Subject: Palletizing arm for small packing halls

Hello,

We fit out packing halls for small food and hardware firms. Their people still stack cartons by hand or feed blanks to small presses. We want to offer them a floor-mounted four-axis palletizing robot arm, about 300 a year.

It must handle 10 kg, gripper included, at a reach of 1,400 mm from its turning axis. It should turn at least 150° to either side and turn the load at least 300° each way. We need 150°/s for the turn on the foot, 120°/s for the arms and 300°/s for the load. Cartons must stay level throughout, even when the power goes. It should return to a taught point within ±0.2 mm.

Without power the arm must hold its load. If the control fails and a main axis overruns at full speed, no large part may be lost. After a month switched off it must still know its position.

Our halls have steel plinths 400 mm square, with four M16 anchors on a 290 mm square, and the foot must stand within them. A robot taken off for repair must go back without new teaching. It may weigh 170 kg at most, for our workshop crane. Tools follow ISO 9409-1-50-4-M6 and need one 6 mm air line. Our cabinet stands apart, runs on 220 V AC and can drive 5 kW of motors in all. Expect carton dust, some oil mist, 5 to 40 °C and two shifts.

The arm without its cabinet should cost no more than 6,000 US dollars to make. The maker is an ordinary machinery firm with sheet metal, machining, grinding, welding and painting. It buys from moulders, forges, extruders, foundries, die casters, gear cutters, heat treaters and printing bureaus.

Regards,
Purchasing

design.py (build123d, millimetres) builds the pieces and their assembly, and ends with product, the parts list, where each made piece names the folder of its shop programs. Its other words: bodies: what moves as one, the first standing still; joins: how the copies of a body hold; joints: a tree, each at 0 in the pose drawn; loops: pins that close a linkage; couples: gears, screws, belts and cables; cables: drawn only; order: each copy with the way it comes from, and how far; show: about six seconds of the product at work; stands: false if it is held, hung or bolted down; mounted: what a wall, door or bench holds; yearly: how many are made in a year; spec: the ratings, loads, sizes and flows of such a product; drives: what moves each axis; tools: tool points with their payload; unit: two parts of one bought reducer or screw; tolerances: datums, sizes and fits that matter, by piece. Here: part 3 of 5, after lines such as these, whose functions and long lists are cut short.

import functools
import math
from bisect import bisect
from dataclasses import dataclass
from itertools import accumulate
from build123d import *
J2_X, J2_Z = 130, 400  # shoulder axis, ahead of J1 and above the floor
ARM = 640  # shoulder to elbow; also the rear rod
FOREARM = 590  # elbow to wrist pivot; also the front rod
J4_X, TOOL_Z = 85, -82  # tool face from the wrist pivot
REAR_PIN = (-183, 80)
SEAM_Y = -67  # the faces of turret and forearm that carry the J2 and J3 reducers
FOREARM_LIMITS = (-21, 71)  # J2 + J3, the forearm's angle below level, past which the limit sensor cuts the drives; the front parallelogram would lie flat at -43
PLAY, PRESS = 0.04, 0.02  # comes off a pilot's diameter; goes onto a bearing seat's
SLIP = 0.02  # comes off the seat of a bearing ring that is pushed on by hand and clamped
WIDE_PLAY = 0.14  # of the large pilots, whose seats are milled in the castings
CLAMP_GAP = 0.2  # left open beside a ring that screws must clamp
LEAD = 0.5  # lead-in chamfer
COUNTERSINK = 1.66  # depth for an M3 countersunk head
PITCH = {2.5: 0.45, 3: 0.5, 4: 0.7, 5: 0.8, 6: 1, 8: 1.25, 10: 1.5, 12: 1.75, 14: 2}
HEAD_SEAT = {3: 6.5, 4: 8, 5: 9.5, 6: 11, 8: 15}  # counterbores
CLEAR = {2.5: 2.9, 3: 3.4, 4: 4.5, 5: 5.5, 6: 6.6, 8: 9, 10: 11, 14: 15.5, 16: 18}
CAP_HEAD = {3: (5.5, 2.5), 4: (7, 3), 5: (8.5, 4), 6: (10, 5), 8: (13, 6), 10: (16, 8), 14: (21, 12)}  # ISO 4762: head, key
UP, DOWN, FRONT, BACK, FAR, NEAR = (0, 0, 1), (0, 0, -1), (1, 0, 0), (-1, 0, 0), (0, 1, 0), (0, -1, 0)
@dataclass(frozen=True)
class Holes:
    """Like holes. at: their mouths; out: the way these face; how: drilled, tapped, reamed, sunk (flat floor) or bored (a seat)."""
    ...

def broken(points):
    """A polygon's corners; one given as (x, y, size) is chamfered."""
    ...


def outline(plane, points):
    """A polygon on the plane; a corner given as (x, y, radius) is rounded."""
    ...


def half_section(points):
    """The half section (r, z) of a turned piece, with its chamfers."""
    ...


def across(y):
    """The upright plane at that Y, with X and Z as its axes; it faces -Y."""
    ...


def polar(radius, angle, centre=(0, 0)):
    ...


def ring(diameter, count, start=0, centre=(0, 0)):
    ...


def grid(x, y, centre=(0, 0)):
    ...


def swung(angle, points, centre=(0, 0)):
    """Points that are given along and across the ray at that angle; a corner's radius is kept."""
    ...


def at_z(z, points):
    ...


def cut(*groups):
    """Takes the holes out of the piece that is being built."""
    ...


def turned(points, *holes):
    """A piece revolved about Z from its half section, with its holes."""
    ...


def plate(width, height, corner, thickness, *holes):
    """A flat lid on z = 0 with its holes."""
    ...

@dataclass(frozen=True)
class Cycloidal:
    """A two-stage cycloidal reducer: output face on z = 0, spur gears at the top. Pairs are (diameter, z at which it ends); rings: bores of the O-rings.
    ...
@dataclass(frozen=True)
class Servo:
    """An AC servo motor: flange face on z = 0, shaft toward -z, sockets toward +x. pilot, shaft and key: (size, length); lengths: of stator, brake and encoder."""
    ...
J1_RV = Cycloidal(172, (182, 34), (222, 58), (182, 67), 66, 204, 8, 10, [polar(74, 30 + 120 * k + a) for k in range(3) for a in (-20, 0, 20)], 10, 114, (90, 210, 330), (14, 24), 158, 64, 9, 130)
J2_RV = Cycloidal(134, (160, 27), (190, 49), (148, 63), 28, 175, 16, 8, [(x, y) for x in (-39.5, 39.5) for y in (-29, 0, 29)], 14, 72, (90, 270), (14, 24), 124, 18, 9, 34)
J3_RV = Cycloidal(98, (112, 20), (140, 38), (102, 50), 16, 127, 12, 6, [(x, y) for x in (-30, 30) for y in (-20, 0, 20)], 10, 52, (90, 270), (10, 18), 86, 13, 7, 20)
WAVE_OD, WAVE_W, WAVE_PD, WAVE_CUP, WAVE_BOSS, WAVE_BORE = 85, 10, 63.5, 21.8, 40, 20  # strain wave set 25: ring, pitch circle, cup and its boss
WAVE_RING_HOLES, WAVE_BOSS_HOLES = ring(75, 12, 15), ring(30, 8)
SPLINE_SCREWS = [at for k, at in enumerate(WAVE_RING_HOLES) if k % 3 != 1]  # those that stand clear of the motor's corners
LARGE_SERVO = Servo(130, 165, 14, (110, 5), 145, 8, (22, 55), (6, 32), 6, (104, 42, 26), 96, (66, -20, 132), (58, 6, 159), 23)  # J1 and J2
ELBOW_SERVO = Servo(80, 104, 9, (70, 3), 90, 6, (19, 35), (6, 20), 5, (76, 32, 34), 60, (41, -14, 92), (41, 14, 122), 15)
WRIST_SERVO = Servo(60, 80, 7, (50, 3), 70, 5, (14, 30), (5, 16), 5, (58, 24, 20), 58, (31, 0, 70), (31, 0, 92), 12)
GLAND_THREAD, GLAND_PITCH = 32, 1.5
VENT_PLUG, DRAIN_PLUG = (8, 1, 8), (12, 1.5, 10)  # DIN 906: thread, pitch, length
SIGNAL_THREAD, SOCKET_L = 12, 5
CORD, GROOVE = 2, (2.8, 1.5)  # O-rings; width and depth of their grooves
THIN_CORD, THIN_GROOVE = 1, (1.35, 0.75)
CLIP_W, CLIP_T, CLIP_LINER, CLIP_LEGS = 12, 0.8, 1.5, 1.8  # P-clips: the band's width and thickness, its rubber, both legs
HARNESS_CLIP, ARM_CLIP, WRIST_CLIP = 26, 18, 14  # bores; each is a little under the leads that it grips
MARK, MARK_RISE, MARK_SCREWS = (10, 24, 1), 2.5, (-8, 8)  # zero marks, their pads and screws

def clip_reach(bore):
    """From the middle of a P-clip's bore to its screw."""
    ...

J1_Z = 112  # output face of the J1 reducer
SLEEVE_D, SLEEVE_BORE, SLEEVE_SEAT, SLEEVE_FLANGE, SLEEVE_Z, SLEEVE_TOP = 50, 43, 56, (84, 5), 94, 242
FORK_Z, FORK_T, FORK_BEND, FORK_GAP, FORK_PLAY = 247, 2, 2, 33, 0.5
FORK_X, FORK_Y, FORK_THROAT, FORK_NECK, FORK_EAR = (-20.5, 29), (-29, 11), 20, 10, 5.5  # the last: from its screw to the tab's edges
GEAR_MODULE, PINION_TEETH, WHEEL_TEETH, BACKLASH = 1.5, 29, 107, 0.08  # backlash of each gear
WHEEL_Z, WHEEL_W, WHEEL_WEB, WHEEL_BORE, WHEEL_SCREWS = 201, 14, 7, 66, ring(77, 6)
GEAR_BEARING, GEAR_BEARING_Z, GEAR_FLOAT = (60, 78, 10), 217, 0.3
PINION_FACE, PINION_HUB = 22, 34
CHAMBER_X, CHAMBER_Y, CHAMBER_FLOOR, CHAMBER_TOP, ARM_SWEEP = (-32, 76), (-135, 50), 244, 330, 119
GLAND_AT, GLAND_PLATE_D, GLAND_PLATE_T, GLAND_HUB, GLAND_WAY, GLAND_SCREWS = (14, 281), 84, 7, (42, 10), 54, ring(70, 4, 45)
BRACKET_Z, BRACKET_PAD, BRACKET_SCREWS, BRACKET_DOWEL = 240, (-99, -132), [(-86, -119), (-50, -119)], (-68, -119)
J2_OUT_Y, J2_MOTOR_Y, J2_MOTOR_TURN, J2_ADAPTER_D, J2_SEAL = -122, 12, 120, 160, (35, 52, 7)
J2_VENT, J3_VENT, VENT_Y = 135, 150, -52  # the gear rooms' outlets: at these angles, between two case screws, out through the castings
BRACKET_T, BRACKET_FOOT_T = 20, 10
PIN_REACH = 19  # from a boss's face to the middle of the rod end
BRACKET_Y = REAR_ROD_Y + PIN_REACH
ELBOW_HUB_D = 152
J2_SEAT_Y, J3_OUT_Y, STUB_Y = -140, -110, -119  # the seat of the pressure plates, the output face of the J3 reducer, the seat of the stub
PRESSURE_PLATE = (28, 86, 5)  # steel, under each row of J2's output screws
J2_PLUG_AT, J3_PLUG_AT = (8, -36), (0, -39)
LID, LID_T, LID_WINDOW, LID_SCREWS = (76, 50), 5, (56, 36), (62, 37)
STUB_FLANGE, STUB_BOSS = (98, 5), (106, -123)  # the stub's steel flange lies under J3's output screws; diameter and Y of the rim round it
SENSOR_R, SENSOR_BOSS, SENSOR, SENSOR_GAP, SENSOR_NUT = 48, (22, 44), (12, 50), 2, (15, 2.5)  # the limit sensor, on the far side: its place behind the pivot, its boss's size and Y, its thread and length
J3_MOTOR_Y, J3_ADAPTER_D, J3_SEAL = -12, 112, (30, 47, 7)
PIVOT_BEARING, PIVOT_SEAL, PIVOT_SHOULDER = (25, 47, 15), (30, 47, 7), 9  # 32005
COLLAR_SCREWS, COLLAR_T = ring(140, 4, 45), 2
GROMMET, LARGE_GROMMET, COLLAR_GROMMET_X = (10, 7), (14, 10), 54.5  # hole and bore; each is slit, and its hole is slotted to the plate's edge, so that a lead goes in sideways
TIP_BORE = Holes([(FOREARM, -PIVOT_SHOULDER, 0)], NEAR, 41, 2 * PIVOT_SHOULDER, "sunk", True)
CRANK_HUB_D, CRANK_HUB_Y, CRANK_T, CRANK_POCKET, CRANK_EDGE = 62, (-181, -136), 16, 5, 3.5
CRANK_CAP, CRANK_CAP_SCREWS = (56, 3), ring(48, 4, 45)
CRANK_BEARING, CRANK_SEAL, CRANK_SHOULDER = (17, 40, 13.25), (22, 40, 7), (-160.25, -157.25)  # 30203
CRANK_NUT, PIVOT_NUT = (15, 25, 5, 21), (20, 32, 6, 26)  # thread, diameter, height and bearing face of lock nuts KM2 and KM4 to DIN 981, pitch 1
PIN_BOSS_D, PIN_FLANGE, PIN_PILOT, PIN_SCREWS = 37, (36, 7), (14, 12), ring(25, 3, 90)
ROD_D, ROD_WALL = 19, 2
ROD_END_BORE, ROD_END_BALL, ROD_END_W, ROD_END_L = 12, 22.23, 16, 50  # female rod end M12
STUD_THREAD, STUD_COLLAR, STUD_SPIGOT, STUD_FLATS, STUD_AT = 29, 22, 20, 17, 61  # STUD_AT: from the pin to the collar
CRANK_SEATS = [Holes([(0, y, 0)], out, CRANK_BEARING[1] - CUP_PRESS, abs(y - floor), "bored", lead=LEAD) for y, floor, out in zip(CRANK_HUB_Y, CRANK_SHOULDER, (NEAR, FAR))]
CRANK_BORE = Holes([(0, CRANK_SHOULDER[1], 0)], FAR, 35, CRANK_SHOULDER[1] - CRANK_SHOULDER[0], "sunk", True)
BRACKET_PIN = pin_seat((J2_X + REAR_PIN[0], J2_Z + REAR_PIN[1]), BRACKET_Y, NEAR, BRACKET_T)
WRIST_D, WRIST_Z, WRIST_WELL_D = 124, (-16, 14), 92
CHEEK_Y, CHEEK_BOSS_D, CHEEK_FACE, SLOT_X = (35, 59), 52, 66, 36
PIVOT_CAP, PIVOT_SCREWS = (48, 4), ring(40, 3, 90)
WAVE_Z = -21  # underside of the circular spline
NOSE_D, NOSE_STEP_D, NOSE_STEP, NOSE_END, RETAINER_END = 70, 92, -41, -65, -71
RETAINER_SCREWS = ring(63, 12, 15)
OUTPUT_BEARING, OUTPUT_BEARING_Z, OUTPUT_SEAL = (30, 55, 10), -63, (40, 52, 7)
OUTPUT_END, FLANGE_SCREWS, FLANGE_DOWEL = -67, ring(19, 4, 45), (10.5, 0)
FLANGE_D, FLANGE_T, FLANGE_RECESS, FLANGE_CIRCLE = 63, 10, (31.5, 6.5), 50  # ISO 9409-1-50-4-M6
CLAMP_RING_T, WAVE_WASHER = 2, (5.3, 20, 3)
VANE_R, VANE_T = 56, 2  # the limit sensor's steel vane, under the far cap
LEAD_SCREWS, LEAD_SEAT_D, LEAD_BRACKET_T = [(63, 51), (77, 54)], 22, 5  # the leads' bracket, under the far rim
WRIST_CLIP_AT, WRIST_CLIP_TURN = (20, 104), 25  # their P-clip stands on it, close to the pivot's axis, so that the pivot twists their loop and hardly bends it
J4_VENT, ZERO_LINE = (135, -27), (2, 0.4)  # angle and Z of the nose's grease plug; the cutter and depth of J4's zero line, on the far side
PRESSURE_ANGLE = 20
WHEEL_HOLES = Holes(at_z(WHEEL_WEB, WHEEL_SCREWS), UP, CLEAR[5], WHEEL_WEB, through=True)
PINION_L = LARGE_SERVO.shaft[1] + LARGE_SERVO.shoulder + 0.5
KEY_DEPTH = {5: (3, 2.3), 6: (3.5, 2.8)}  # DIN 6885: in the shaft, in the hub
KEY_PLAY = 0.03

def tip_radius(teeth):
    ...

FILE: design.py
def tooth_gaps(teeth):
    """The gaps between involute teeth; a tooth points along +X."""
    pitch, pressure = GEAR_MODULE * teeth / 2, math.radians(PRESSURE_ANGLE)
    base, flank = pitch * math.cos(pressure), []
    for r in (pitch + k * GEAR_MODULE for k in (-1.25, -0.8, -0.4, 0, 0.6, 1.2)):
        roll = math.acos(min(base / r, 1))
        flank.append((r, math.degrees((math.pi * GEAR_MODULE / 2 + BACKLASH) / (2 * pitch) - math.tan(pressure) + pressure + math.tan(roll) - roll)))
    with BuildSketch() as gap:
        with BuildLine():
            left, right = Spline([polar(r, a) for r, a in flank]), Spline([polar(r, -a) for r, a in flank])
            Line(left @ 0, right @ 0)
            Line(left @ 1, right @ 1)
        make_face()
    with BuildSketch() as gaps:
        with PolarLocations(0, teeth, 180 / teeth):
            add(gap.sketch)
    return gaps.sketch


def wheel_section():
    tip = tip_radius(WHEEL_TEETH)
    return [(WHEEL_BORE / 2, 0, LEAD), (tip, 0, LEAD), (tip, WHEEL_W, LEAD), (tip - 11, WHEEL_W), (tip - 14, WHEEL_WEB), (WHEEL_BORE / 2, WHEEL_WEB, LEAD)]


def make_centre_wheel():
    with BuildPart() as wheel:
        add(turned(wheel_section(), WHEEL_HOLES))
        extrude(tooth_gaps(WHEEL_TEETH), amount=WHEEL_W, mode=Mode.SUBTRACT)
    return wheel.part


def keyway(servo):
    """The width of a hub's keyway, and how far it reaches from the axis."""
    return servo.key[0] + KEY_PLAY, servo.shaft[0] / 2 + KEY_DEPTH[servo.key[0]][1]


def cut_keyway(servo, low, high):
    width, reach = keyway(servo)
    with Locations((0, 0, low)):
        Box(reach, width, high - low, align=(Align.MIN, Align.CENTER, Align.MIN), mode=Mode.SUBTRACT)


def pinion_section():
    bore, tip, hub = LARGE_SERVO.shaft[0] / 2, tip_radius(PINION_TEETH), PINION_HUB / 2
    return [(bore, 0, LEAD), (tip, 0, 1), (tip, PINION_FACE, LEAD), (hub, PINION_FACE), (hub, PINION_L, LEAD), (bore, PINION_L, LEAD)]


def make_pinion():
    with BuildPart() as pinion:
        add(turned(pinion_section()))
        extrude(tooth_gaps(PINION_TEETH), amount=PINION_FACE, mode=Mode.SUBTRACT)
        cut_keyway(LARGE_SERVO, 0, PINION_L)
    return pinion.part


# ================================================================ Pieces on the turret
GLAND_PLATE_HOLES = Holes(at_z(GLAND_PLATE_T, GLAND_SCREWS), UP, CLEAR[4], GLAND_PLATE_T, through=True)
GLAND_PLATE_HEADS = Holes(GLAND_PLATE_HOLES.at, UP, HEAD_SEAT[4], 4, "sunk")


def gland_plate_section():
    bore, rim, (hub, height) = GLAND_THREAD / 2, GLAND_PLATE_D / 2, GLAND_HUB
    return [(bore, 0, LEAD), (rim, 0, LEAD), (rim, GLAND_PLATE_T, 1), (hub / 2 + 3, GLAND_PLATE_T), (hub / 2, height), (bore, height, LEAD)]


def make_gland_plate():
    return turned(gland_plate_section(), GLAND_PLATE_HOLES, GLAND_PLATE_HEADS)


LEAD_GROMMETS = (((-3, -17.5), LARGE_GROMMET), ((14, -13), GROMMET))  # for the J1 motor's two leads
POST_L, POST_FLATS, POST_Z = 35, 8, 260  # a spacer that holds the harness's P-clip over the sleeve
LEAD_PLATE_HOLES = Holes(at_z(COLLAR_T, GLAND_SCREWS), UP, CLEAR[4], COLLAR_T, through=True)
POST_HOLE = Holes([(clip_reach(HARNESS_CLIP) - GLAND_AT[0], GLAND_AT[1] - POST_Z, COLLAR_T)], UP, CLEAR[5], COLLAR_T, through=True)


FORK_TAB_Y, FORK_ROOT = CHAMBER_Y[1] - POST_L - CLIP_LEGS - FORK_T, FORK_Z + FORK_T + FORK_BEND  # the tab's face under the clip's screw; where its bend ends
FORK_KNEE, FORK_NECK_X = FORK_TAB_Y - FORK_BEND, (FORK_X[1] - FORK_NECK, FORK_X[1])
FORK_HOLE = Holes([(clip_reach(HARNESS_CLIP), FORK_TAB_Y, POST_Z)], NEAR, CLEAR[5], FORK_T, through=True)


def fork_prongs():
    """X, Y of the fork's corners, from one end of its bend round to the other."""
    (back, front), (heel, tip), gap, neck, step = FORK_X, FORK_Y, FORK_GAP / 2, FORK_NECK_X[0], FORK_KNEE - 1.2
    throat = [(-gap, -FORK_THROAT, 6), (gap, -FORK_THROAT, 6)]
    return [(front, FORK_KNEE), (front, heel, 3), (back, heel, 3), (back, tip, 1.5), (-gap, tip, 1.5), *throat, (gap, step, 1), (neck, step, 1), (neck, FORK_KNEE)]


def fork_tab():
    """X, Z of the tab's corners; its neck passes the top of the spool's tube."""
    (neck, front), side, top, chin = FORK_NECK_X, FORK_HOLE.at[0][0] - FORK_EAR, POST_Z + FORK_EAR, POST_Z - FORK_EAR
    return [(neck, FORK_ROOT), (neck, chin, 1), (side, chin, 2), (side, top, 5), (front, top, 8), (front, FORK_ROOT)]


def make_spool_fork():
    """Lies under the screw of the turret's P-clip; it carries the spool and turns it by two flats."""
    with BuildPart() as fork:
        extrude(outline(Plane.XY.offset(FORK_Z), fork_prongs()), amount=FORK_T)
        revolve(fork.faces().filter_by(Plane.XZ).sort_by_distance((FORK_X[1], FORK_KNEE, FORK_Z))[0], axis=Axis((0, FORK_KNEE, FORK_ROOT), FRONT), revolution_arc=90)
        extrude(outline(across(FORK_TAB_Y + FORK_T), fork_tab()), amount=FORK_T)
        cut(FORK_HOLE)
    return fork.part


def grommet_slot(size):
    """A grommet's hole, and the slot that runs from it along +X."""
    with BuildSketch() as sketch:
        Circle(size[0] / 2)
        Rectangle(40, size[1], align=(Align.MIN, Align.CENTER))
    return sketch.sketch


def lead_plate_outline():
    with BuildSketch() as sketch:
        Circle(GLAND_PLATE_D / 2)
        for at, size in LEAD_GROMMETS:
            add(Pos(at) * grommet_slot(size).rotate(Axis.Z, -90), mode=Mode.SUBTRACT)
    return sketch.sketch


def make_lead_plate():
    """Closes the far side of the cable chamber."""
    with BuildPart() as lid:
        extrude(lead_plate_outline(), amount=COLLAR_T)
        cut(LEAD_PLATE_HOLES, POST_HOLE)
    return lid.part


PRESSURE_PLATE_HOLES = Holes([(0, y, PRESSURE_PLATE[2]) for x, y in J2_RV.output_holes if x > 0], UP, CLEAR[14], PRESSURE_PLATE[2], through=True)
PRESSURE_PLATE_CORNER = 13


def make_pressure_plate():
    """Spreads the preload of three M14 screws, 76 kN each, to 135 MPa on the arm."""
    return plate(*PRESSURE_PLATE[:2], PRESSURE_PLATE_CORNER, PRESSURE_PLATE[2], PRESSURE_PLATE_HOLES)


BRACKET_LOW, BRACKET_EDGES, BRACKET_BULGE = BRACKET_Z + BRACKET_FOOT_T, (-84, -38), (-119, 392)
FOOT_X, FOOT_Y = (BRACKET_PAD[0] + 1, CHAMBER_X[0] - 3), (BRACKET_PAD[1] + 1, BRACKET_Y + BRACKET_T + 8)
FOOT_HOLES = Holes(at_z(BRACKET_LOW, BRACKET_SCREWS), UP, CLEAR[8], BRACKET_FOOT_T, through=True)
FOOT_DOWEL_HOLE = Holes(at_z(BRACKET_LOW, [BRACKET_DOWEL]), UP, 6, BRACKET_FOOT_T, "reamed", True)


def bracket_outline():
    eye, r, (back, front) = (J2_X + REAR_PIN[0], J2_Z + REAR_PIN[1]), PIN_BOSS_D / 2 + 1, BRACKET_EDGES
    with BuildSketch() as sketch:
        with BuildLine():
            Line((back, BRACKET_LOW), (front, BRACKET_LOW))
            ThreePointArc((front, BRACKET_LOW), (front - 6, BRACKET_BULGE[1]), polar(r, -8, eye))
            ThreePointArc(polar(r, -8, eye), polar(r, 70, eye), polar(r, 150, eye))
            ThreePointArc(polar(r, 150, eye), BRACKET_BULGE, (back, BRACKET_LOW))
        make_face()
    return sketch.sketch


def make_rod_bracket():
    """Holds the foot of the rear rod."""
    with BuildPart() as bracket:
        extrude(across(BRACKET_Y + BRACKET_T) * bracket_outline(), amount=BRACKET_T)
        cut(*BRACKET_PIN)
    return bracket.part


def foot_outline():
    return outline(Plane.XY, [(x, y, 4) for x, y in grid(FOOT_X[1] - FOOT_X[0], FOOT_Y[1] - FOOT_Y[0], (sum(FOOT_X) / 2, sum(FOOT_Y) / 2))])


def make_bracket_foot():
    with BuildPart() as foot:
        extrude(Plane.XY.offset(BRACKET_Z) * foot_outline(), amount=BRACKET_FOOT_T)
        cut(FOOT_HOLES, FOOT_DOWEL_HOLE)
    return foot.part


def vent_tap(angle, z, outside, inside):
    """A vent plug's thread through a round wall between these radii."""
    return Holes(at_z(z, [polar(outside, angle)]), (*polar(1, angle), 0), VENT_PLUG[0], outside - inside + 0.5, "tapped", True, fine=VENT_PLUG[1])


@dataclass(frozen=True)
class Adapter:
    """A cup on the reducer's flange, at z = 0, that holds a motor on the reducer's axis and carries the lip seal."""

    reducer: Cycloidal
    servo: Servo
    d: float
    output_y: float
    motor_y: float
    seal: tuple
    turn: float
    vent_angle: float

    @property
    def y(self):
        return self.output_y + self.reducer.flange[1]

    @property
    def flange(self):
        return SEAM_Y - self.y

    @property
    def height(self):
        return self.motor_y - self.y

    @property
    def gears(self):
        """Where the spur gears begin and end."""
        low = self.reducer.gear_z - self.reducer.flange[1]
        return low, low + self.reducer.gear_width

    @property
    def seal_z(self):
        return self.gears[1] + 9

    @property
    def holes(self):
        return Holes(at_z(0, self.reducer.case_holes), DOWN, CLEAR[self.reducer.bolt], self.flange, through=True)

    @property
    def taps(self):
        return Holes(at_z(self.height, self.servo.holes(self.turn)), UP, self.servo.bolt, 2.25 * self.servo.bolt, "tapped")

    @property
    def vent(self):
        """The plug's thread, through the side of the gear room."""
        return vent_tap(-self.vent_angle, VENT_Y - self.y, self.d / 2, self.room)

    @property
    def room(self):
        return self.reducer.crank_circle - self.reducer.sun / 2 + 2

    @property
    def spigot_depth(self):
        return self.reducer.spigot[1] - self.reducer.flange[1] + 1

    def section(self):
        rv, seat, pilot = self.reducer, (self.d - WIDE_PLAY - PLAY) / 2, self.servo.pilot[0] / 2
        spigot, deep, room = rv.spigot[0] / 2, self.spigot_depth, self.room
        shaft, seal, floor = self.seal[0] / 2 + 2, self.seal[1] / 2, self.seal_z + self.seal[2] + 1
        outside = [(rv.flange[0] / 2, 0, LEAD), (rv.flange[0] / 2, self.flange, LEAD), (seat, self.flange), (seat, self.flange + 22), (seat - 0.5, self.flange + 24), (seat - 0.5, self.height, LEAD)]
        motor_side = [(pilot, self.height, LEAD), (pilot, floor, 2), (seal, floor, LEAD), (seal, self.seal_z), (shaft, self.seal_z)]
        gear_side = [(shaft, self.seal_z - 4), (room, self.seal_z - 4, 1), (room, deep), (spigot, deep), (spigot, 0, LEAD)]
        return outside + motor_side + gear_side


J2_ADAPTER = Adapter(J2_RV, LARGE_SERVO, J2_ADAPTER_D, J2_OUT_Y, J2_MOTOR_Y, J2_SEAL, J2_MOTOR_TURN, J2_VENT)
J3_ADAPTER = Adapter(J3_RV, ELBOW_SERVO, J3_ADAPTER_D, J3_OUT_Y, J3_MOTOR_Y, J3_SEAL, 0, J3_VENT)


def make_shoulder_adapter():
    return turned(J2_ADAPTER.section(), J2_ADAPTER.holes, J2_ADAPTER.taps, J2_ADAPTER.vent)


def make_elbow_adapter():
    return turned(J3_ADAPTER.section(), J3_ADAPTER.holes, J3_ADAPTER.taps, J3_ADAPTER.vent)


MARK_HOLES = Holes([(0, y, MARK[2]) for y in MARK_SCREWS], UP, CLEAR[2.5], MARK[2], through=True)
TICK = (MARK[0] - 1, 0.6, 0.3)


def make_zero_mark():
    """The ticks of two marks line up at an axis's zero."""
    with BuildPart() as mark:
        add(plate(*MARK[:2], 1, MARK[2], MARK_HOLES))
        with Locations((0, 0, MARK[2])):
            Box(*TICK, align=(Align.CENTER, Align.CENTER, Align.MAX), mode=Mode.SUBTRACT)
    return mark.part


# ================================================================ Lids on the far side of the arms
LID_HOLES = Holes(at_z(LID_T, grid(*LID_SCREWS)), UP, CLEAR[4], LID_T, through=True)
LID_TAP = Holes([(0, 0, LID_T)], UP, GLAND_THREAD, LID_T, "tapped", True, fine=GLAND_PITCH)
LID_CORNER = 7
COLLAR_HOLES = Holes(at_z(COLLAR_T, COLLAR_SCREWS), UP, CLEAR[4], COLLAR_T, through=True)
COLLAR_GROMMETS = [(COLLAR_GROMMET_X, y) for _, y, _ in (ELBOW_SERVO.power_socket, ELBOW_SERVO.encoder_socket)]


def make_blind_lid():
    return plate(*LID, LID_CORNER, LID_T, LID_HOLES)


def make_gland_lid():
    return plate(*LID, LID_CORNER, LID_T, LID_HOLES, LID_TAP)


def collar_outline():
    with BuildSketch() as sketch:
        Circle(ELBOW_HUB_D / 2 - 1)
        RectangleRounded(ELBOW_SERVO.frame + 1, ELBOW_SERVO.frame + 1, 6, mode=Mode.SUBTRACT)
        for at, size in zip(COLLAR_GROMMETS, (LARGE_GROMMET, GROMMET)):
            add(Pos(at) * grommet_slot(size), mode=Mode.SUBTRACT)
    return sketch.sketch


def make_motor_collar():
    """Closes the forearm's root round the J3 motor."""
    with BuildPart() as collar:
        extrude(collar_outline(), amount=COLLAR_T)
        cut(COLLAR_HOLES)
    return collar.part


# ================================================================ Elbow stub and crank cap
FINE_RELIEF = (0.8, 1.5)  # depth and width of the groove behind a lock nut's thread
STUB_BEARINGS = [STUB_Y - y for y in (CRANK_SHOULDER[1] + CRANK_BEARING[2], CRANK_SHOULDER[0] - CRANK_BEARING[2])]  # z of their backs
STUB_L = STUB_BEARINGS[1] + CRANK_NUT[2] + 2
STUB_HOLES = Holes(at_z(STUB_FLANGE[1], J3_RV.output_holes), UP, CLEAR[10], STUB_FLANGE[1], through=True)
STUB_PORT = Holes(at_z(STUB_FLANGE[1], [J3_PLUG_AT]), UP, 15, STUB_FLANGE[1], through=True)  # clears the grease plug


def nut_thread(nut, seat, start, end):
    """The end of a shaft's section: from its bearing seat over the relief to the lock nut's thread."""
    r = nut[0] / 2
    return [(seat, start - FINE_RELIEF[1], LEAD), (r - FINE_RELIEF[0], start - FINE_RELIEF[1]), (r - FINE_RELIEF[0], start), (r, start), (r, end, 0.7)]


def stub_section():
    flange, t, seal, seat, land = (STUB_FLANGE[0] - WIDE_PLAY) / 2, STUB_FLANGE[1], CRANK_SEAL[0] / 2, (CRANK_BEARING[0] - SLIP) / 2, STUB_Y - CRANK_HUB_Y[1] - 1
    return [(0, 0), (flange, 0, LEAD), (flange, t, LEAD), (seal + 4, t), (seal + 4, land, 1), (seal, land), (seal, STUB_BEARINGS[0], LEAD), (seat, STUB_BEARINGS[0]), *nut_thread(CRANK_NUT, seat, STUB_BEARINGS[1], STUB_L), (0, STUB_L)]


def make_elbow_stub():
    """The bell crank's axle; its flange spreads the preload of J3's output screws over the arm."""
    return turned(stub_section(), STUB_HOLES, STUB_PORT)


def spacer_section(bearing, shoulder):
    """Lies between two cones and is ground to the length that gives their preload; its collar centres it in the shoulder's bore until the shaft is in."""
    bore, half, collar = bearing[0] / 2 + 0.1, shoulder.depth / 2 + bearing[2] - TAPERS[bearing][0], shoulder.d / 2 - 0.5
    return [(bore, -half, LEAD), (bore + 2.4, -half), (bore + 2.4, -1), (collar, -1, 0.3), (collar, 1, 0.3), (bore + 2.4, 1), (bore + 2.4, half), (bore, half, LEAD)]


def make_crank_spacer():
    """The lock nut clamps both cones on it."""
    return turned(spacer_section(CRANK_BEARING, CRANK_BORE))


CRANK_CAP_HOLES = Holes(at_z(CRANK_CAP[1], CRANK_CAP_SCREWS), UP, CLEAR[3], CRANK_CAP[1], through=True, lead=COUNTERSINK)


def crank_cap_section():
    rim, pilot = CRANK_CAP[0] / 2, (CRANK_SEATS[0].d - 2 * PLAY) / 2
    return [(0, 0), (pilot - 3, 0), (pilot - 3, -2), (pilot, -2, LEAD), (pilot, 0), (rim, 0), (rim, CRANK_CAP[1], LEAD), (0, CRANK_CAP[1])]

def make_crank_cap():
    return turned(crank_cap_section(), CRANK_CAP_HOLES)


# ================================================================ Rods and their pins
PIN_BALL = PIN_REACH - ROD_END_W / 2  # z of the shoulder behind the ball
PIN_L = PIN_BALL + ROD_END_W - 0.3
PIN_HOLES = Holes(at_z(PIN_FLANGE[1], PIN_SCREWS), UP, CLEAR[4], PIN_FLANGE[1], through=True)
PIN_HEADS = Holes(PIN_HOLES.at, UP, HEAD_SEAT[4], 4, "sunk")
PIN_TAP = Holes([(0, 0, PIN_L)], UP, 6, 12, "tapped")
STUD_PITCH, STUD_RELIEF, STUD_FLAT_Z = PITCH[ROD_END_BORE], (1.3, 3), (4, 16)
TUBE_AT = STUD_AT + STUD_COLLAR


def pin_section():
    pilot, flange, journal = (PIN_PILOT[0] - PLAY) / 2, PIN_FLANGE[0] / 2, (ROD_END_BORE - PLAY) / 2
    return [(0, -PIN_PILOT[1]), (pilot, -PIN_PILOT[1], LEAD), (pilot, 0), (flange, 0, LEAD), (flange, PIN_FLANGE[1], LEAD), (journal + 1.7, PIN_FLANGE[1]), (journal + 1.7, PIN_BALL), (journal, PIN_BALL), (journal, PIN_L, LEAD), (0, PIN_L)]


def make_rod_pin():
    return turned(pin_section(), PIN_HOLES, PIN_HEADS, PIN_TAP)


def stud_section():
    r, neck, spigot, end = ROD_END_BORE / 2, ROD_END_BORE / 2 - STUD_RELIEF[0], ROD_D / 2 - ROD_WALL - 0.15, STUD_COLLAR + STUD_SPIGOT
    return [(0, -STUD_THREAD), (r, -STUD_THREAD, 1.2), (r, -STUD_RELIEF[1]), (neck, -STUD_RELIEF[1]), (neck, 0), (ROD_D / 2, 0, 1.5), (ROD_D / 2, STUD_COLLAR, 1), (spigot, STUD_COLLAR), (spigot, end, 1), (0, end)]


def make_rod_stud():
    """Welded into a rod's tube: right-hand thread at one end, left-hand at the other, so that turning the rod levels the wrist."""
    with BuildPart() as stud:
        add(turned(stud_section()))
        with Locations(*[(0, way * (STUD_FLATS + ROD_D) / 2, sum(STUD_FLAT_Z) / 2) for way in (-1, 1)]):
            Box(ROD_D, ROD_D, STUD_FLAT_Z[1] - STUD_FLAT_Z[0], mode=Mode.SUBTRACT)
    return stud.part


def tube(length):
    with BuildPart() as piece:
        with BuildSketch():
            Circle(ROD_D / 2)
            Circle(ROD_D / 2 - ROD_WALL, mode=Mode.SUBTRACT)
        extrude(amount=length - 2 * TUBE_AT)
    return piece.part


def make_rear_tube():
    return tube(ARM)


def make_front_tube():
    return tube(FOREARM)


# ================================================================ Wrist pivot
PIVOT_BACK = PIVOT_SHOULDER + PIVOT_BEARING[2]  # Y of the bearings' backs
PIVOT_NUT_Y, SLEEVE_LIP, FAR_CAP_T = CHEEK_FACE + 3.5, 3, 12
PIVOT_THREAD_Z = CHEEK_FACE + PIVOT_NUT_Y - SLEEVE_LIP + 0.5  # on the pin; its bearing seat ends 1 short of the sleeve's lip
PIVOT_PIN_L = CHEEK_FACE + PIVOT_NUT_Y + PIVOT_NUT[2] + 1.5
PIVOT_HEAD_HOLES = Holes(at_z(-PIVOT_CAP[1], PIVOT_SCREWS), DOWN, CLEAR[3], PIVOT_CAP[1], through=True, lead=COUNTERSINK)
FAR_CAP_HOLES = Holes(at_z(FAR_CAP_T, PIVOT_SCREWS), UP, CLEAR[3], FAR_CAP_T, through=True, lead=COUNTERSINK)


def pivot_pin_section():
    head, t, journal, seat, shoulder = PIVOT_CAP[0] / 2, PIVOT_CAP[1], (PIVOT_SEAL[0] - PLAY) / 2, (PIVOT_BEARING[0] - SLIP) / 2, CHEEK_FACE - PIVOT_BACK
    return [(0, -t), (head, -t, 0.3), (head, 0), (journal, 0), (journal, shoulder, LEAD), (seat, shoulder), *nut_thread(PIVOT_NUT, seat, PIVOT_THREAD_Z, PIVOT_PIN_L), (0, PIVOT_PIN_L)]


def make_wrist_pin():
    return turned(pivot_pin_section(), PIVOT_HEAD_HOLES)


def pivot_sleeve_section():
    bore, outside, length = PIVOT_BEARING[0] / 2 + PLAY, (PIVOT_SEAL[0] - PLAY) / 2, PIVOT_NUT_Y - PIVOT_BACK
    lip = PIVOT_NUT[0] / 2 + 0.1
    return [(bore, 0, 0.3), (outside, 0, LEAD), (outside, length, 0.3), (lip, length, 0.3), (lip, length - SLEEVE_LIP), (bore, length - SLEEVE_LIP, LEAD)]


def make_wrist_sleeve():
    """Carries the far cheek and passes the lock nut's force to the bearings' cones; its lip takes the nut's whole face, 190 mm2."""
    return turned(pivot_sleeve_section())


def make_pivot_spacer():
    """The lock nut clamps both cones on it."""
    return turned(spacer_section(PIVOT_BEARING, TIP_BORE))


def far_cap_section():
    room = PIVOT_NUT[1] / 2 + 0.5
    return [(0, FAR_CAP_T - 1.5), (room, FAR_CAP_T - 1.5), (room, 0, 0.3), (PIVOT_CAP[0] / 2, 0), (PIVOT_CAP[0] / 2, FAR_CAP_T, 0.3), (0, FAR_CAP_T)]


def make_wrist_cap():
    """Covers the lock nut."""
    return turned(far_cap_section(), FAR_CAP_HOLES)


VANE_HOLES = Holes(at_z(VANE_T, PIVOT_SCREWS), UP, CLEAR[3], VANE_T, through=True)


def vane_outline():
    """A ring, and a sector that covers the sensor while the forearm is within its limits."""
    low, high = (180 - limit for limit in FOREARM_LIMITS)
    with BuildSketch() as sketch:
        with BuildLine():
            ThreePointArc(polar(VANE_R, low), polar(VANE_R, (low + high) / 2), polar(VANE_R, high))
            Polyline(polar(VANE_R, high), (0, 0), polar(VANE_R, low))
        make_face()
        Circle(CHEEK_BOSS_D / 2)
        fillet(sketch.vertices().filter_by(lambda v: math.hypot(v.X, v.Y) > VANE_R - 1), 2)
        Circle(PIVOT_NUT[1] / 2 + 0.5, mode=Mode.SUBTRACT)
    return sketch.sketch


def make_limit_vane():
    """No stop meets the wrist, so the drives never push against the rods and the crank."""
    with BuildPart() as vane:
        extrude(vane_outline(), amount=VANE_T)
        cut(VANE_HOLES)
    return vane.part


LEAD_BRACKET_HOLES = Holes(at_z(0, LEAD_SCREWS), DOWN, CLEAR[5], LEAD_BRACKET_T, through=True)
WRIST_CLIP_TAP = Holes(at_z(LEAD_BRACKET_T, [polar(clip_reach(WRIST_CLIP), WRIST_CLIP_TURN, WRIST_CLIP_AT)]), UP, 5, LEAD_BRACKET_T, "tapped", True)


def lead_bracket_outline():
    """A foot under two screws, an arm that passes the air fitting, and a seat for the whole clip."""
    (x0, y0), (x1, y1), reach = *LEAD_SCREWS, clip_reach(WRIST_CLIP)
    seat = swung(WRIST_CLIP_TURN, [(reach + 8, 8, 4), (-8, 8, 4), (-8, -8, 4), (reach - 2, -8, 4)], WRIST_CLIP_AT)
    return outline(Plane.XY, [(x0 - 6, y0 - 6, 4), (x1 + 8, y1 - 6, 4), (x1 + 8, y1 + 5, 6), *seat])


def make_lead_bracket():
    """Holds the P-clip that keeps the pivot's motion off the J4 plugs and the air fitting."""
    with BuildPart() as bracket:
        extrude(lead_bracket_outline(), amount=LEAD_BRACKET_T)
        cut(LEAD_BRACKET_HOLES, WRIST_CLIP_TAP)
    return bracket.part


# ================================================================ J4 output; z is measured from the wrist pivot
CUP_Z, BEARING_TOP, FLANGE_TOP = WAVE_Z - WAVE_CUP, OUTPUT_BEARING_Z + OUTPUT_BEARING[2], TOOL_Z + FLANGE_T
CUP_BOSS_T, RECESS_Z = 5.3, TOOL_Z + FLANGE_RECESS[1]
NOSE_TOP, NOSE_FOOT, SHAFT_END = WRIST_Z[0] - CLAMP_GAP, NOSE_END + CLAMP_GAP, OUTPUT_END + CLAMP_GAP  # short, so that the spline and both bearing rings are clamped
HEEL_W, HEEL_Z = 1.5, NOSE_FOOT - 0.1  # a land round the nose's foot, outside the screws; the retainer's rim comes up against it, so that the ring cannot dish
HEEL_BAND = 0.02  # plus or minus, of the heel and of the retainer's rim from their faces on the bearing; each pair is turned in one set-up
NOSE_TOP_TAPS = Holes(at_z(WAVE_Z, SPLINE_SCREWS), UP, 4, 11, "tapped")
NOSE_END_TAPS = Holes(at_z(NOSE_FOOT, RETAINER_SCREWS), DOWN, 3, 8.5, "tapped")
RETAINER_HOLES = Holes(at_z(RETAINER_END, RETAINER_SCREWS), DOWN, CLEAR[3], NOSE_END - RETAINER_END, through=True)
RETAINER_HEADS = Holes(RETAINER_HOLES.at, DOWN, 8, 3.5, "sunk")
SHAFT_TOP_TAPS = Holes(at_z(CUP_Z, WAVE_BOSS_HOLES), UP, 4, 6.5, "tapped")
SHAFT_END_TAPS = Holes(at_z(SHAFT_END, FLANGE_SCREWS), DOWN, 5, 14, "tapped")
SHAFT_DOWEL_HOLE = Holes(at_z(SHAFT_END, [FLANGE_DOWEL]), DOWN, 4, 7, "reamed")
FLANGE_HOLES = Holes(at_z(RECESS_Z, FLANGE_SCREWS), DOWN, CLEAR[5], OUTPUT_END - RECESS_Z, through=True)
FLANGE_HEADS = Holes(FLANGE_HOLES.at, DOWN, HEAD_SEAT[5], 5, "sunk")
FLANGE_SLOT = (4.4, SHAFT_DOWEL_HOLE.d + PLAY)  # length and width; it lies radially, so that the pilot centres the flange and the dowel only clocks it
TOOL_TAPS = Holes(at_z(TOOL_Z, ring(FLANGE_CIRCLE, 4, 45)), DOWN, 6, FLANGE_T, "tapped", True)  # ISO 9409-1-50-4-M6
TOOL_PIN_HOLE = Holes([(FLANGE_CIRCLE / 2, 0, TOOL_Z)], DOWN, 6, FLANGE_T, "reamed", True)
CLAMP_RING_HOLES = Holes(at_z(CLAMP_RING_T, WAVE_BOSS_HOLES), UP, CLEAR[4], CLAMP_RING_T, through=True)
CUP_ROOM = WAVE_PD / 2 + 1.25
NOSE_VENT = vent_tap(*J4_VENT, NOSE_STEP_D / 2, CUP_ROOM)
RETAINER_LINE, FLANGE_LINE = (Holes([(0, (d + ZERO_LINE[0]) / 2 - ZERO_LINE[1], z)], DOWN, ZERO_LINE[0], length, "sunk") for d, z, length in ((NOSE_D, RETAINER_END, 3.5), (FLANGE_D, TOOL_Z, FLANGE_T)))


def nose_section():
    top, wide, slim, seat, room = NOSE_TOP, NOSE_STEP_D / 2, NOSE_D / 2, OUTPUT_BEARING[1] / 2, CUP_ROOM
    band = [(slim, NOSE_STEP - 8), (slim + 1, NOSE_STEP - 7), (slim + 1, NOSE_STEP - 2), (slim + 3, NOSE_STEP)]
    heel = [(slim - HEEL_W, NOSE_FOOT), (slim - HEEL_W, HEEL_Z), (slim, HEEL_Z, 0.3)]
    outside = [*heel, *band, (wide - 1.5, NOSE_STEP, 1), (wide - 1.5, NOSE_STEP + 6), (wide, NOSE_STEP + 7.5), (wide, top, LEAD)]
    inside = [(WAVE_OD / 2, top, LEAD), (WAVE_OD / 2, WAVE_Z), (room, WAVE_Z, LEAD), (room, CUP_Z + 2), (room - 3, CUP_Z - 1), (seat - 3.5, CUP_Z - 1), (seat - 3.5, BEARING_TOP), (seat, BEARING_TOP)]
    groove = [(seat, NOSE_END + THIN_GROOVE[1], 0.3), (seat + THIN_GROOVE[0], NOSE_END + THIN_GROOVE[1]), (seat + THIN_GROOVE[0], NOSE_FOOT)]  # its O-ring closes the gap to the retainer
    return outside + inside + groove


def make_nose():
    """Houses the flexspline and the output bearing."""
    return turned(nose_section(), NOSE_TOP_TAPS, NOSE_END_TAPS, NOSE_VENT)


def retainer_section():
    rim, pilot, seal, floor = NOSE_D / 2, (OUTPUT_BEARING[1] - PLAY) / 2, OUTPUT_SEAL[1] / 2, RETAINER_END + OUTPUT_SEAL[2]
    return [(seal, RETAINER_END, LEAD), (rim, RETAINER_END, 0.3), (rim, NOSE_END, 0.3), (pilot, NOSE_END), (pilot, OUTPUT_BEARING_Z, 0.3), (seal - 2.5, OUTPUT_BEARING_Z), (seal - 2.5, floor), (seal, floor)]


def make_retainer():
    """Clamps the output bearing's split outer ring and holds the lip seal."""
    return turned(retainer_section(), RETAINER_HOLES, RETAINER_HEADS, RETAINER_LINE)


def output_shaft_section():
    journal, boss, pilot = (OUTPUT_BEARING[0] - SLIP) / 2, WAVE_BOSS / 2, (WAVE_BORE - PLAY) / 2
    return [(0, SHAFT_END), (journal, SHAFT_END, LEAD), (journal, BEARING_TOP), (boss, BEARING_TOP, 0.3), (boss, CUP_Z, 0.3), (pilot, CUP_Z), (pilot, CUP_Z + 3, LEAD), (0, CUP_Z + 3)]


def make_output_shaft():
    """Joins the flexspline to the tool flange."""
    return turned(output_shaft_section(), SHAFT_TOP_TAPS, SHAFT_END_TAPS, SHAFT_DOWEL_HOLE)


def clamp_ring_outline():
    with BuildSketch() as sketch:
        Circle(WAVE_BOSS / 2)
        Circle(WAVE_BORE / 2, mode=Mode.SUBTRACT)
    return sketch.sketch


def make_clamp_ring():
    """Spreads the screws' load over the flexspline's boss."""
    with BuildPart() as washer:
        extrude(clamp_ring_outline(), amount=CLAMP_RING_T)
        cut(CLAMP_RING_HOLES)
    return washer.part


def wave_washer_section():
    bore, outside, t = WAVE_WASHER
    return [(bore / 2, 0), (outside / 2, 0), (outside / 2, t, LEAD), (bore / 2, t)]


def make_wave_generator_washer():
    """Hardened; it clamps the wave generator's hub against the shaft's shoulder with the M5 screw's 9 kN, on 130 mm2."""
    return turned(wave_washer_section())


def flange_section():
    rim, hub, recess, seat = FLANGE_D / 2, OUTPUT_SEAL[0] / 2, FLANGE_RECESS[0] / 2, OUTPUT_BEARING[0] / 2
    groove = [(seat + THIN_GROOVE[1], OUTPUT_BEARING_Z), (seat + THIN_GROOVE[1], OUTPUT_BEARING_Z - THIN_GROOVE[0]), (seat, OUTPUT_BEARING_Z - THIN_GROOVE[0])]  # for the O-ring round the shaft
    return [(0, RECESS_Z), (recess, RECESS_Z), (recess, TOOL_Z, LEAD), (rim, TOOL_Z, LEAD), (rim, FLANGE_TOP, 0.3), (hub, FLANGE_TOP), (hub, OUTPUT_BEARING_Z, LEAD), *groove, (seat, OUTPUT_END), (0, OUTPUT_END)]


def make_tool_flange():
    """ISO 9409-1-50-4-M6."""
    with BuildPart() as flange:
        add(turned(flange_section(), FLANGE_HOLES, FLANGE_HEADS, TOOL_TAPS, TOOL_PIN_HOLE, FLANGE_LINE))
        with BuildSketch(Plane.XY.offset(RECESS_Z)):
            with Locations(FLANGE_DOWEL):
                SlotOverall(*FLANGE_SLOT)
        extrude(amount=OUTPUT_END - RECESS_Z, mode=Mode.SUBTRACT)
    return flange.part


# ================================================================ Bought: reducers
ABOVE, BELOW = (Align.CENTER, Align.CENTER, Align.MIN), (Align.CENTER, Align.CENTER, Align.MAX)
RUN = 0.05  # between the fixed and the turning part of a unit
CENTRE_GEAR_BORE, CENTRE_GEAR_FLANGE = SLEEVE_D + 3, (88, 7)
WHEEL_TAPS = Holes(at_z(WHEEL_Z, WHEEL_SCREWS), UP, 5, CENTRE_GEAR_FLANGE[1], "tapped", True)


def hexagon(flats, low, high, mode=Mode.ADD):
    add(Solid.extrude(Plane.XY.offset(low) * Face(Wire.make_polygon(ring(flats / math.cos(math.pi / 6), 6))), (0, 0, high - low)), mode=mode)


def ring_groove(bore, z):
    """Cuts the groove for an O-ring into the face at z."""
    r, (width, depth) = (bore + CORD) / 2, GROOVE
    revolve(half_section(grid(width, 2 * depth, (r, z))), axis=Axis.Z, mode=Mode.SUBTRACT)


def race(rv, gap):
    """The line along which case and carrier meet: lip seal, main bearing, pin ring, main bearing."""
    wide, narrow, top = rv.output / 2 + gap, rv.pin_circle / 2 + gap, rv.spigot[1]
    return [(wide, 4.5), (wide, 0.3 * top + gap), (narrow, 0.3 * top + gap), (narrow, 0.75 * top - gap), (narrow + 5, 0.75 * top - gap), (narrow + 5, top)]


def make_reducer_case(rv):
    (neck, low), (flange, high), (spigot, top) = rv.neck, rv.flange, rv.spigot
    outside = [(neck / 2, 4.5, 1), (neck / 2, low), (flange / 2, low, 1), (flange / 2, high, 1), ((spigot - PLAY) / 2, high), ((spigot - PLAY) / 2, top, 1)]
    with BuildPart() as case:
        add(turned(outside + race(rv, RUN)[::-1], Holes(at_z(low, rv.case_holes), DOWN, CLEAR[rv.bolt], high - low, through=True)))
        ring_groove(rv.case_ring, high)
    return case.part


def make_reducer_carrier(rv):
    bore, top, pilot = rv.bore / 2, rv.spigot[1], (rv.output - PLAY) / 2
    with BuildPart() as carrier:
        add(turned([(bore, 0, LEAD), (pilot, 0, LEAD), (pilot, 4.5), *race(rv, 0), (bore, top)], rv.output_taps))
        ring_groove(rv.output_ring, 0)
        cut(Holes(at_z(top, rv.cranks), UP, rv.crank[1], top - 3, "sunk"), Holes(at_z(0, rv.cranks), DOWN, rv.crank[0], 3, through=True))
        if rv is J1_RV:
            cut(Holes([(0, 0, top)], UP, *GEAR_BEARING[1:], "bored", lead=LEAD))
    return carrier.part


def make_spur_gear(rv):
    """On its crankshaft, which runs on two rows of rollers; its teeth and eccentrics are not drawn."""
    r, crank, low, high = (rv.crank_circle - rv.sun) / 2 - 0.3, rv.crank[0] / 2, rv.gear_z, rv.gear_z + rv.gear_width
    roller = (rv.crank[1] - rv.crank[0]) / 4
    with BuildPart() as gear:
        add(turned([(0, 6), (crank, 6, LEAD), (crank, low), (r, low, LEAD), (r, high, LEAD), (crank, high), (crank, high + 2, LEAD), (0, high + 2)]))
        with Locations(*[at for z in (12, rv.spigot[1] - 6) for at in at_z(z, ring(2 * (crank + roller - RUN), 8, 20))]):
            Cylinder(roller, 10)
    return gear.part


def make_centre_gear():
    bore, journal, top, sun, pilot = CENTRE_GEAR_BORE / 2, (GEAR_BEARING[0] + PRESS) / 2, J1_Z + J1_RV.spigot[1], J1_RV.sun / 2, (WHEEL_BORE - PLAY) / 2
    flange, under, low, high = CENTRE_GEAR_FLANGE[0] / 2, WHEEL_Z - CENTRE_GEAR_FLANGE[1], top - GEAR_BEARING[2], GEAR_BEARING_Z + GEAR_BEARING[2]
    outside = [(journal, low, LEAD), (journal, top), (sun, top), (sun, under), (flange, under, LEAD), (flange, WHEEL_Z, LEAD), (pilot, WHEEL_Z), (pilot, GEAR_BEARING_Z, 1), (journal, GEAR_BEARING_Z), (journal, high, LEAD)]
    return turned([(bore, low), *outside, (bore, high)], WHEEL_TAPS)


def input_gear_end(cup):
    """z of the sun's end, from the motor's flange."""
    return cup.gears[0] - 1 - cup.height


def make_input_gear(cup):
    servo, sun, hub, end = cup.servo, cup.reducer.sun / 2, cup.seal[0] / 2, input_gear_end(cup)
    hole, bore, floor, step = CLEAR[servo.end_screw] / 2, (servo.shaft[0] + RUN) / 2, -servo.shaft[1] - 0.5, cup.gears[1] + 1 - cup.height
    with BuildPart() as gear:
        add(turned([(hole, end), (sun, end, LEAD), (sun, step), (hub, step, 1), (hub, servo.shoulder, LEAD), (bore, servo.shoulder, LEAD), (bore, floor), (hole, floor)]))
        cut_keyway(servo, floor + 2, servo.shoulder)
    return gear.part


def make_circular_spline():
    """The fine teeth of the strain wave set are drawn as smooth faces."""
    bore, outside = 0.501 * WAVE_PD, (WAVE_OD - PLAY) / 2
    return turned([(bore, 0), (outside, 0, 0.8), (outside, WAVE_W, 0.8), (bore, WAVE_W)], Holes(at_z(WAVE_W, WAVE_RING_HOLES), UP, CLEAR[4], WAVE_W, through=True))


def make_flexspline():
    r, t, low, bore, hub = 0.4965 * WAVE_PD, 0.75, -WAVE_CUP, WAVE_BORE / 2, WAVE_BOSS / 2
    outside = [(bore, low, LEAD), (hub, low), (hub, low + t / 2), (r - 4 * t, low + t / 2), (r - t / 2, low + 4 * t), (r - t / 2, -t), (r, 0), (r, WAVE_W)]
    inside = [(r - 1.5 * t, WAVE_W), (r - 1.5 * t, low + 4.5 * t), (r - 4.5 * t, low + 1.5 * t), (hub, low + 1.5 * t), (hub, low + CUP_BOSS_T), (bore, low + CUP_BOSS_T)]
    return turned(outside + inside, Holes(at_z(low, WAVE_BOSS_HOLES), DOWN, CLEAR[4], CUP_BOSS_T, through=True))


def make_wave_generator():
    """In the motor's frame; its ellipse of a few tenths is not drawn."""
    servo, ball, track, cam, hub = WRIST_SERVO, 4.5, 26, 0.475 * WAVE_PD, 12.5
    bore, low, top, middle = (servo.shaft[0] + RUN) / 2, -servo.shaft[1] - 0.5, WAVE_Z + WAVE_W - 0.3, WAVE_Z + WAVE_W / 2
    gap = [(track + 1.8, top), (track + 1.8, middle), (track - 1.8, middle), (track - 1.8, top)]
    with BuildPart() as plug:
        add(turned([(bore, low), (hub, low, LEAD), (hub, WAVE_Z), (cam, WAVE_Z, LEAD), (cam, top), *gap, (hub, top), (hub, servo.shoulder), (bore, servo.shoulder, LEAD)]))
        with Locations(*at_z(middle, ring(2 * track, 23))):
            Sphere(ball / 2)
        cut_keyway(servo, low, servo.shoulder)
    return plug.part


# ================================================================ Bought: servo motors
def servo_frame(servo, low, high, flange=False):
    """The square body; above the flange its corners are cut back for the screws."""
    with BuildPart() as frame:
        with BuildSketch(Plane.XY.offset(low)):
            Rectangle(servo.frame, servo.frame)
            Circle(servo.corner / 2, mode=Mode.INTERSECT)
            if not flange:
                r = CAP_HEAD[servo.bolt][0] / 2 + 2
                with Locations(*[(x + math.copysign(15 - r, x), y + math.copysign(15 - r, y)) for x, y in servo.holes()]):
                    RectangleRounded(30, 30, r, mode=Mode.SUBTRACT)
        extrude(amount=high - low)
    return frame.part


def servo_rooms(servo):
    """Radius of the journals, the magnets and the brake disc."""
    return servo.shaft[0] / 2 + 2.5, 0.27 * servo.frame, 0.33 * servo.frame


def add_socket(servo, at, thread):
    """A keyed round socket on a square base."""
    x, y, z = at
    with Locations(Plane(at, z_dir=FRONT, x_dir=FAR).location):
        Box(thread + 5, thread + 5, x - servo.encoder / 4, align=BELOW)
        Cylinder(thread / 2, SOCKET_L, align=ABOVE)
        with Locations((0, 0, 1)):
            Cylinder(thread / 2 - 1.5, SOCKET_L, align=ABOVE, mode=Mode.SUBTRACT)
        with Locations((0, thread / 2 - 1.5, 0)):
            Box(1.5, 1.5, SOCKET_L, align=ABOVE)


def socket_thread(at, thread):
    return [{"male": True, "d": thread, "pitch": 1, "from": list(at), "to": [at[0] + SOCKET_L, *at[1:]]}]


def make_stator(servo):
    (journal, magnets, _), length, (pilot, deep) = servo_rooms(servo), servo.lengths[0], servo.pilot
    with BuildPart() as stator:
        add(servo_frame(servo, 0, servo.flange, True))
        add(servo_frame(servo, servo.flange, length))
        revolve(half_section([(0, -deep), ((pilot - PLAY) / 2, -deep, LEAD), ((pilot - PLAY) / 2, 0), (0, 0)]), axis=Axis.Z)
        room = [(0, -deep), (journal + RUN, -deep), (journal + RUN, servo.flange), (magnets + 0.6, servo.flange), (magnets + 0.6, length - 8), (journal + RUN, length - 8), (journal + RUN, length), (0, length)]
        revolve(half_section(room), axis=Axis.Z, mode=Mode.SUBTRACT)
        cut(Holes(at_z(servo.flange, servo.holes()), UP, CLEAR[servo.bolt], servo.flange, through=True))
    return stator.part


def end_tap(servo):
    return Holes([(0, 0, -servo.shaft[1])], DOWN, servo.end_screw, 2.5 * servo.end_screw, "tapped")


def make_key(servo):
    width, length = servo.key
    with BuildPart() as key:
        with BuildSketch(Plane.YZ.offset(servo.shaft[0] / 2 - KEY_DEPTH[width][0])):
            with Locations((0, servo.key_z)):
                SlotOverall(length, width, rotation=90)
        extrude(amount=width)
    return key.part


def make_rotor(servo):
    """Shaft, magnets, brake disc and encoder disc."""
    (journal, magnets, disc), (stator, brake, encoder), shaft = servo_rooms(servo), servo.lengths, servo.shaft[0] / 2
    front = [(0, -servo.shaft[1]), (shaft, -servo.shaft[1], LEAD), (shaft, servo.shoulder), (journal, servo.shoulder)]
    discs = [(magnets, servo.flange + RUN, stator - 8 - RUN), (disc, stator + 4, stator + 8), (0.3 * servo.encoder, stator + brake + 4, stator + brake + 6)]
    with BuildPart() as rotor:
        add(turned([*front, *[p for r, low, high in discs for p in ((journal, low), (r, low), (r, high), (journal, high))][:-1], (0, discs[-1][2])], end_tap(servo)))
        add(make_key(servo), mode=Mode.SUBTRACT)
    return rotor.part


def make_brake(servo):
    (journal, _, disc), (low, length, _) = servo_rooms(servo), servo.lengths
    with BuildPart() as brake:
        add(servo_frame(servo, low, low + length))
        add_socket(servo, servo.power_socket, servo.power_thread)
        revolve(half_section([(0, low), (disc + 1, low), (disc + 1, low + 8.3), (journal + 1, low + 8.3), (journal + 1, low + length), (0, low + length)]), axis=Axis.Z, mode=Mode.SUBTRACT)
    return brake.part


def make_encoder(servo):
    low, high, r = sum(servo.lengths[:2]), sum(servo.lengths), servo.encoder / 2
    with BuildPart() as encoder:
        if servo is WRIST_SERVO:
            add(servo_frame(servo, low, high))
            chamfer(encoder.edges().group_by(Axis.Z)[-1], 1)
        else:
            revolve(half_section([(0, low), (r, low), (r, high, 3), (0, high)]), axis=Axis.Z)
        add_socket(servo, servo.encoder_socket, SIGNAL_THREAD)
        with Locations((0, 0, low)):
            Cylinder(0.3 * servo.encoder + 2, 10, align=ABOVE, mode=Mode.SUBTRACT)
    return encoder.part


def make_plug(size):
    """An angled plug with its coupling nut, backshell and cable nut; z runs out of the socket, the cable leaves along +X."""
    thread, shell, rise, length = size
    r, nut, neck = thread / 2, thread / 2 + 2, shell / 2 - 0.5
    with BuildPart() as plug:
        add(turned([(0, SOCKET_L), (r, SOCKET_L), (r, 0.5), (nut, 0.5, LEAD), (nut, rise / 2), (neck, rise / 2), (neck, rise), (0, rise)]))
        with Locations(Plane((0, 0, rise), z_dir=FRONT).location):
            add(turned([(0, -shell / 2), (shell / 2, -shell / 2, shell / 6), (shell / 2, length - shell / 2), (neck - 1, length - shell / 2), (neck - 1, length, 1.5), (0, length)]))
    return plug.part


def make_limit_sensor():
    """Its face lies on z = 0; the lead leaves its back."""
    d, length = SENSOR
    return turned([(0, -length), (d / 2, -length, 0.6), (d / 2, 0, 0.3), (0, 0)])


# ================================================================ Bought: bearings and seals
TAPERS = {PIVOT_BEARING: (15, 11.5, 19, 16, 14, -65), CRANK_BEARING: (12, 11, 14, 13, 11, -66)}  # widths of cone and cup, rollers, angles of cup and rollers, apex


def make_taper_cup(size):
    (_, outside, _), (_, width, _, angle, _, apex) = size, TAPERS[size]
    slope = math.tan(math.radians(angle))
    return turned([(0.04 - apex * slope, 0), (outside / 2, 0, 0.6), (outside / 2, width, 0.3), (0.04 + (width - apex) * slope, width)])


def make_taper_cone(size):
    (bore, _, top), (width, _, rollers, angle, lean, apex) = size, TAPERS[size]
    half, slope, length = math.tan(math.radians(angle - lean)), math.tan(math.radians(2 * lean - angle)), 0.66 * width
    low, high = top - 0.87 * width, top - 0.19 * width
    small, large, reach = (low - apex) * slope + 0.1, (high - apex) * slope + 0.1, ((low + high) / 2 - apex) / math.cos(math.radians(lean))
    with BuildPart() as cone:
        add(turned([(bore / 2, top - width), (small + 0.6, top - width), (small + 0.6, low), (small, low), (large, high), (large + 1.8, high), (large + 1.8, top), (bore / 2, top, 0.6)]))
        with Locations(*[Rot(0, 0, 360 * k / rollers) * Pos(0, 0, apex) * Rot(0, lean, 0) * Pos(0, 0, reach) for k in range(rollers)]):
            Cone((reach - length / 2) * half, (reach + length / 2) * half, length)
    return cone.part


def make_ball_ring(outer):
    """A ring of the 6812 bearing; the inner one carries the balls."""
    (bore, outside, width), ball, balls = GEAR_BEARING, 4.5, 28
    track = (bore + outside) / 4
    low, high = (track + 0.3 * ball, outside / 2) if outer else (bore / 2, track - 0.3 * ball)
    with BuildPart() as piece:
        with BuildSketch(Plane.XZ):
            add(outline(Plane.XY, broken([(low, 0, 0.4), (high, 0, 0.4), (high, width, 0.4), (low, width, 0.4)])))
            with Locations((track, width / 2)):
                Circle(ball / 2 + (RUN if outer else -2 * RUN), mode=Mode.SUBTRACT)
        revolve(axis=Axis.Z)
        if not outer:
            with Locations(*at_z(width / 2, ring(2 * track, balls))):
                Sphere(ball / 2)
    return piece.part


def make_crossed_roller_ring(outer):
    """The row of crossed rollers is drawn as a ridge on the inner ring."""
    (bore, outside, width), track, roller = OUTPUT_BEARING, 21, 2.7
    edge, rim, crest = (track + 0.25, outside / 2, track + roller + RUN) if outer else (track - 0.25, bore / 2, track + roller)
    foot = crest - edge
    return turned([(rim, 0, LEAD), (edge, 0), (edge, width / 2 - foot), (crest, width / 2), (edge, width / 2 + foot), (edge, width), (rim, width, LEAD)])


def make_lip_seal(size):
    """The lip and its spring face +z, toward the grease."""
    r, h, w = size[0] / 2, (size[1] - size[0]) / 2, size[2]
    shell = [(0.93, 0), (1, 0.1), (1, 0.9), (0.93, 1), (0.76, 1), (0.72, 0.95), (0.72, 0.28)]
    lip = [(0.3, 0.28), (0.25, 0.42), (0.3, 0.56), (0.41, 0.6), (0.41, 0.72), (0.3, 0.76), (0.36, 0.84), (0.3, 0.95), (0.23, 0.95), (0, 0.72), (0.2, 0.28), (0.22, 0)]
    return turned([(r + a * h, b * w) for a, b in shell] + [(r + a * w, b * w) for a, b in lip])


def make_o_ring(bore, thickness):
    with BuildPart() as cord:
        Torus((bore + thickness) / 2, thickness / 2)
    return cord.part


def make_lock_nut(size):
    thread, outside, height, face = size
    with BuildPart() as nut:
        add(turned([(thread / 2, 0), (face / 2, 0), (outside / 2, 1.5), (outside / 2, height, 0.3), (thread / 2, height)]))
        with PolarLocations(outside / 2, 4):
            Box(4, 4, 2 * height, mode=Mode.SUBTRACT)
    return nut.part


# ================================================================ Bought: rod ends, fittings and buffers
ROD_END_EYE, ROD_END_NECK, ROD_END_HEX, ROD_END_THREAD = (30, 12), 17.5, (19, 6.5), 22
GLAND_L, GLAND_H, GLAND_FLATS, GLAND_SOCKET = 10, 38, 36, 18  # the last: how deep the conduit sits
PLUG_L, PLUG_COLLAR = 8, (14, 3)
SOCKET_FLANGE, SOCKET_HOOD, SOCKET_BACK = (113, 43, 4), (93, 43, 29), 22
LEVER_W, LEVER_PIVOT, LEVER_BAR = 57, (30, 17), (42, 40)
BULKHEAD_L, FITTING_H, TAG_T = 20, 19, 0.8
CLIP_RUBBER = {14: (6.2, 290), 18: (7.3, 296), 25: (9, 303), 26: (9.1, 303)}  # by the clip's bore: its straight and its arc
WASHERS = {"pinion": (6.6, 30, 3), "rod": (6.4, 18, 1.6), "J2 gear": (6.7, 11, 1), "J3 gear": (5.7, 10, 1), "plug": (10.2, 13.9, 1), "earth": (6.4, 11, 0.7)}


def make_rod_end_body():
    """The bore runs along Y, the shank toward -Z."""
    with BuildPart() as eye:
        Cylinder(ROD_END_EYE[0] / 2, ROD_END_EYE[1], rotation=(90, 0, 0))
        fillet(eye.edges().filter_by(GeomType.CIRCLE), 1.8)
        revolve(half_section([(0, -ROD_END_L), (ROD_END_NECK / 2, -ROD_END_L), (ROD_END_NECK / 2, -20), (5, -12.5), (0, -12.5)]), axis=Axis.Z)
        hexagon(ROD_END_HEX[0], -ROD_END_L, ROD_END_HEX[1] - ROD_END_L)
        cut(Holes([(0, 0, -ROD_END_L)], DOWN, ROD_END_BORE, ROD_END_THREAD, "sunk"))
        Sphere(ROD_END_BALL / 2 + 0.03, rotation=(90, 0, 0), mode=Mode.SUBTRACT)
    return eye.part


def make_rod_end_ball():
    with BuildPart() as ball:
        Sphere(ROD_END_BALL / 2, rotation=(90, 0, 0))
        Box(ROD_END_BALL + 1, ROD_END_W, ROD_END_BALL + 1, mode=Mode.INTERSECT)
        cut(*(Holes([(0, way * ROD_END_W / 2, 0)], (0, way, 0), ROD_END_BORE, ROD_END_W / 2, through=True, lead=LEAD) for way in (-1, 1)))
    return ball.part
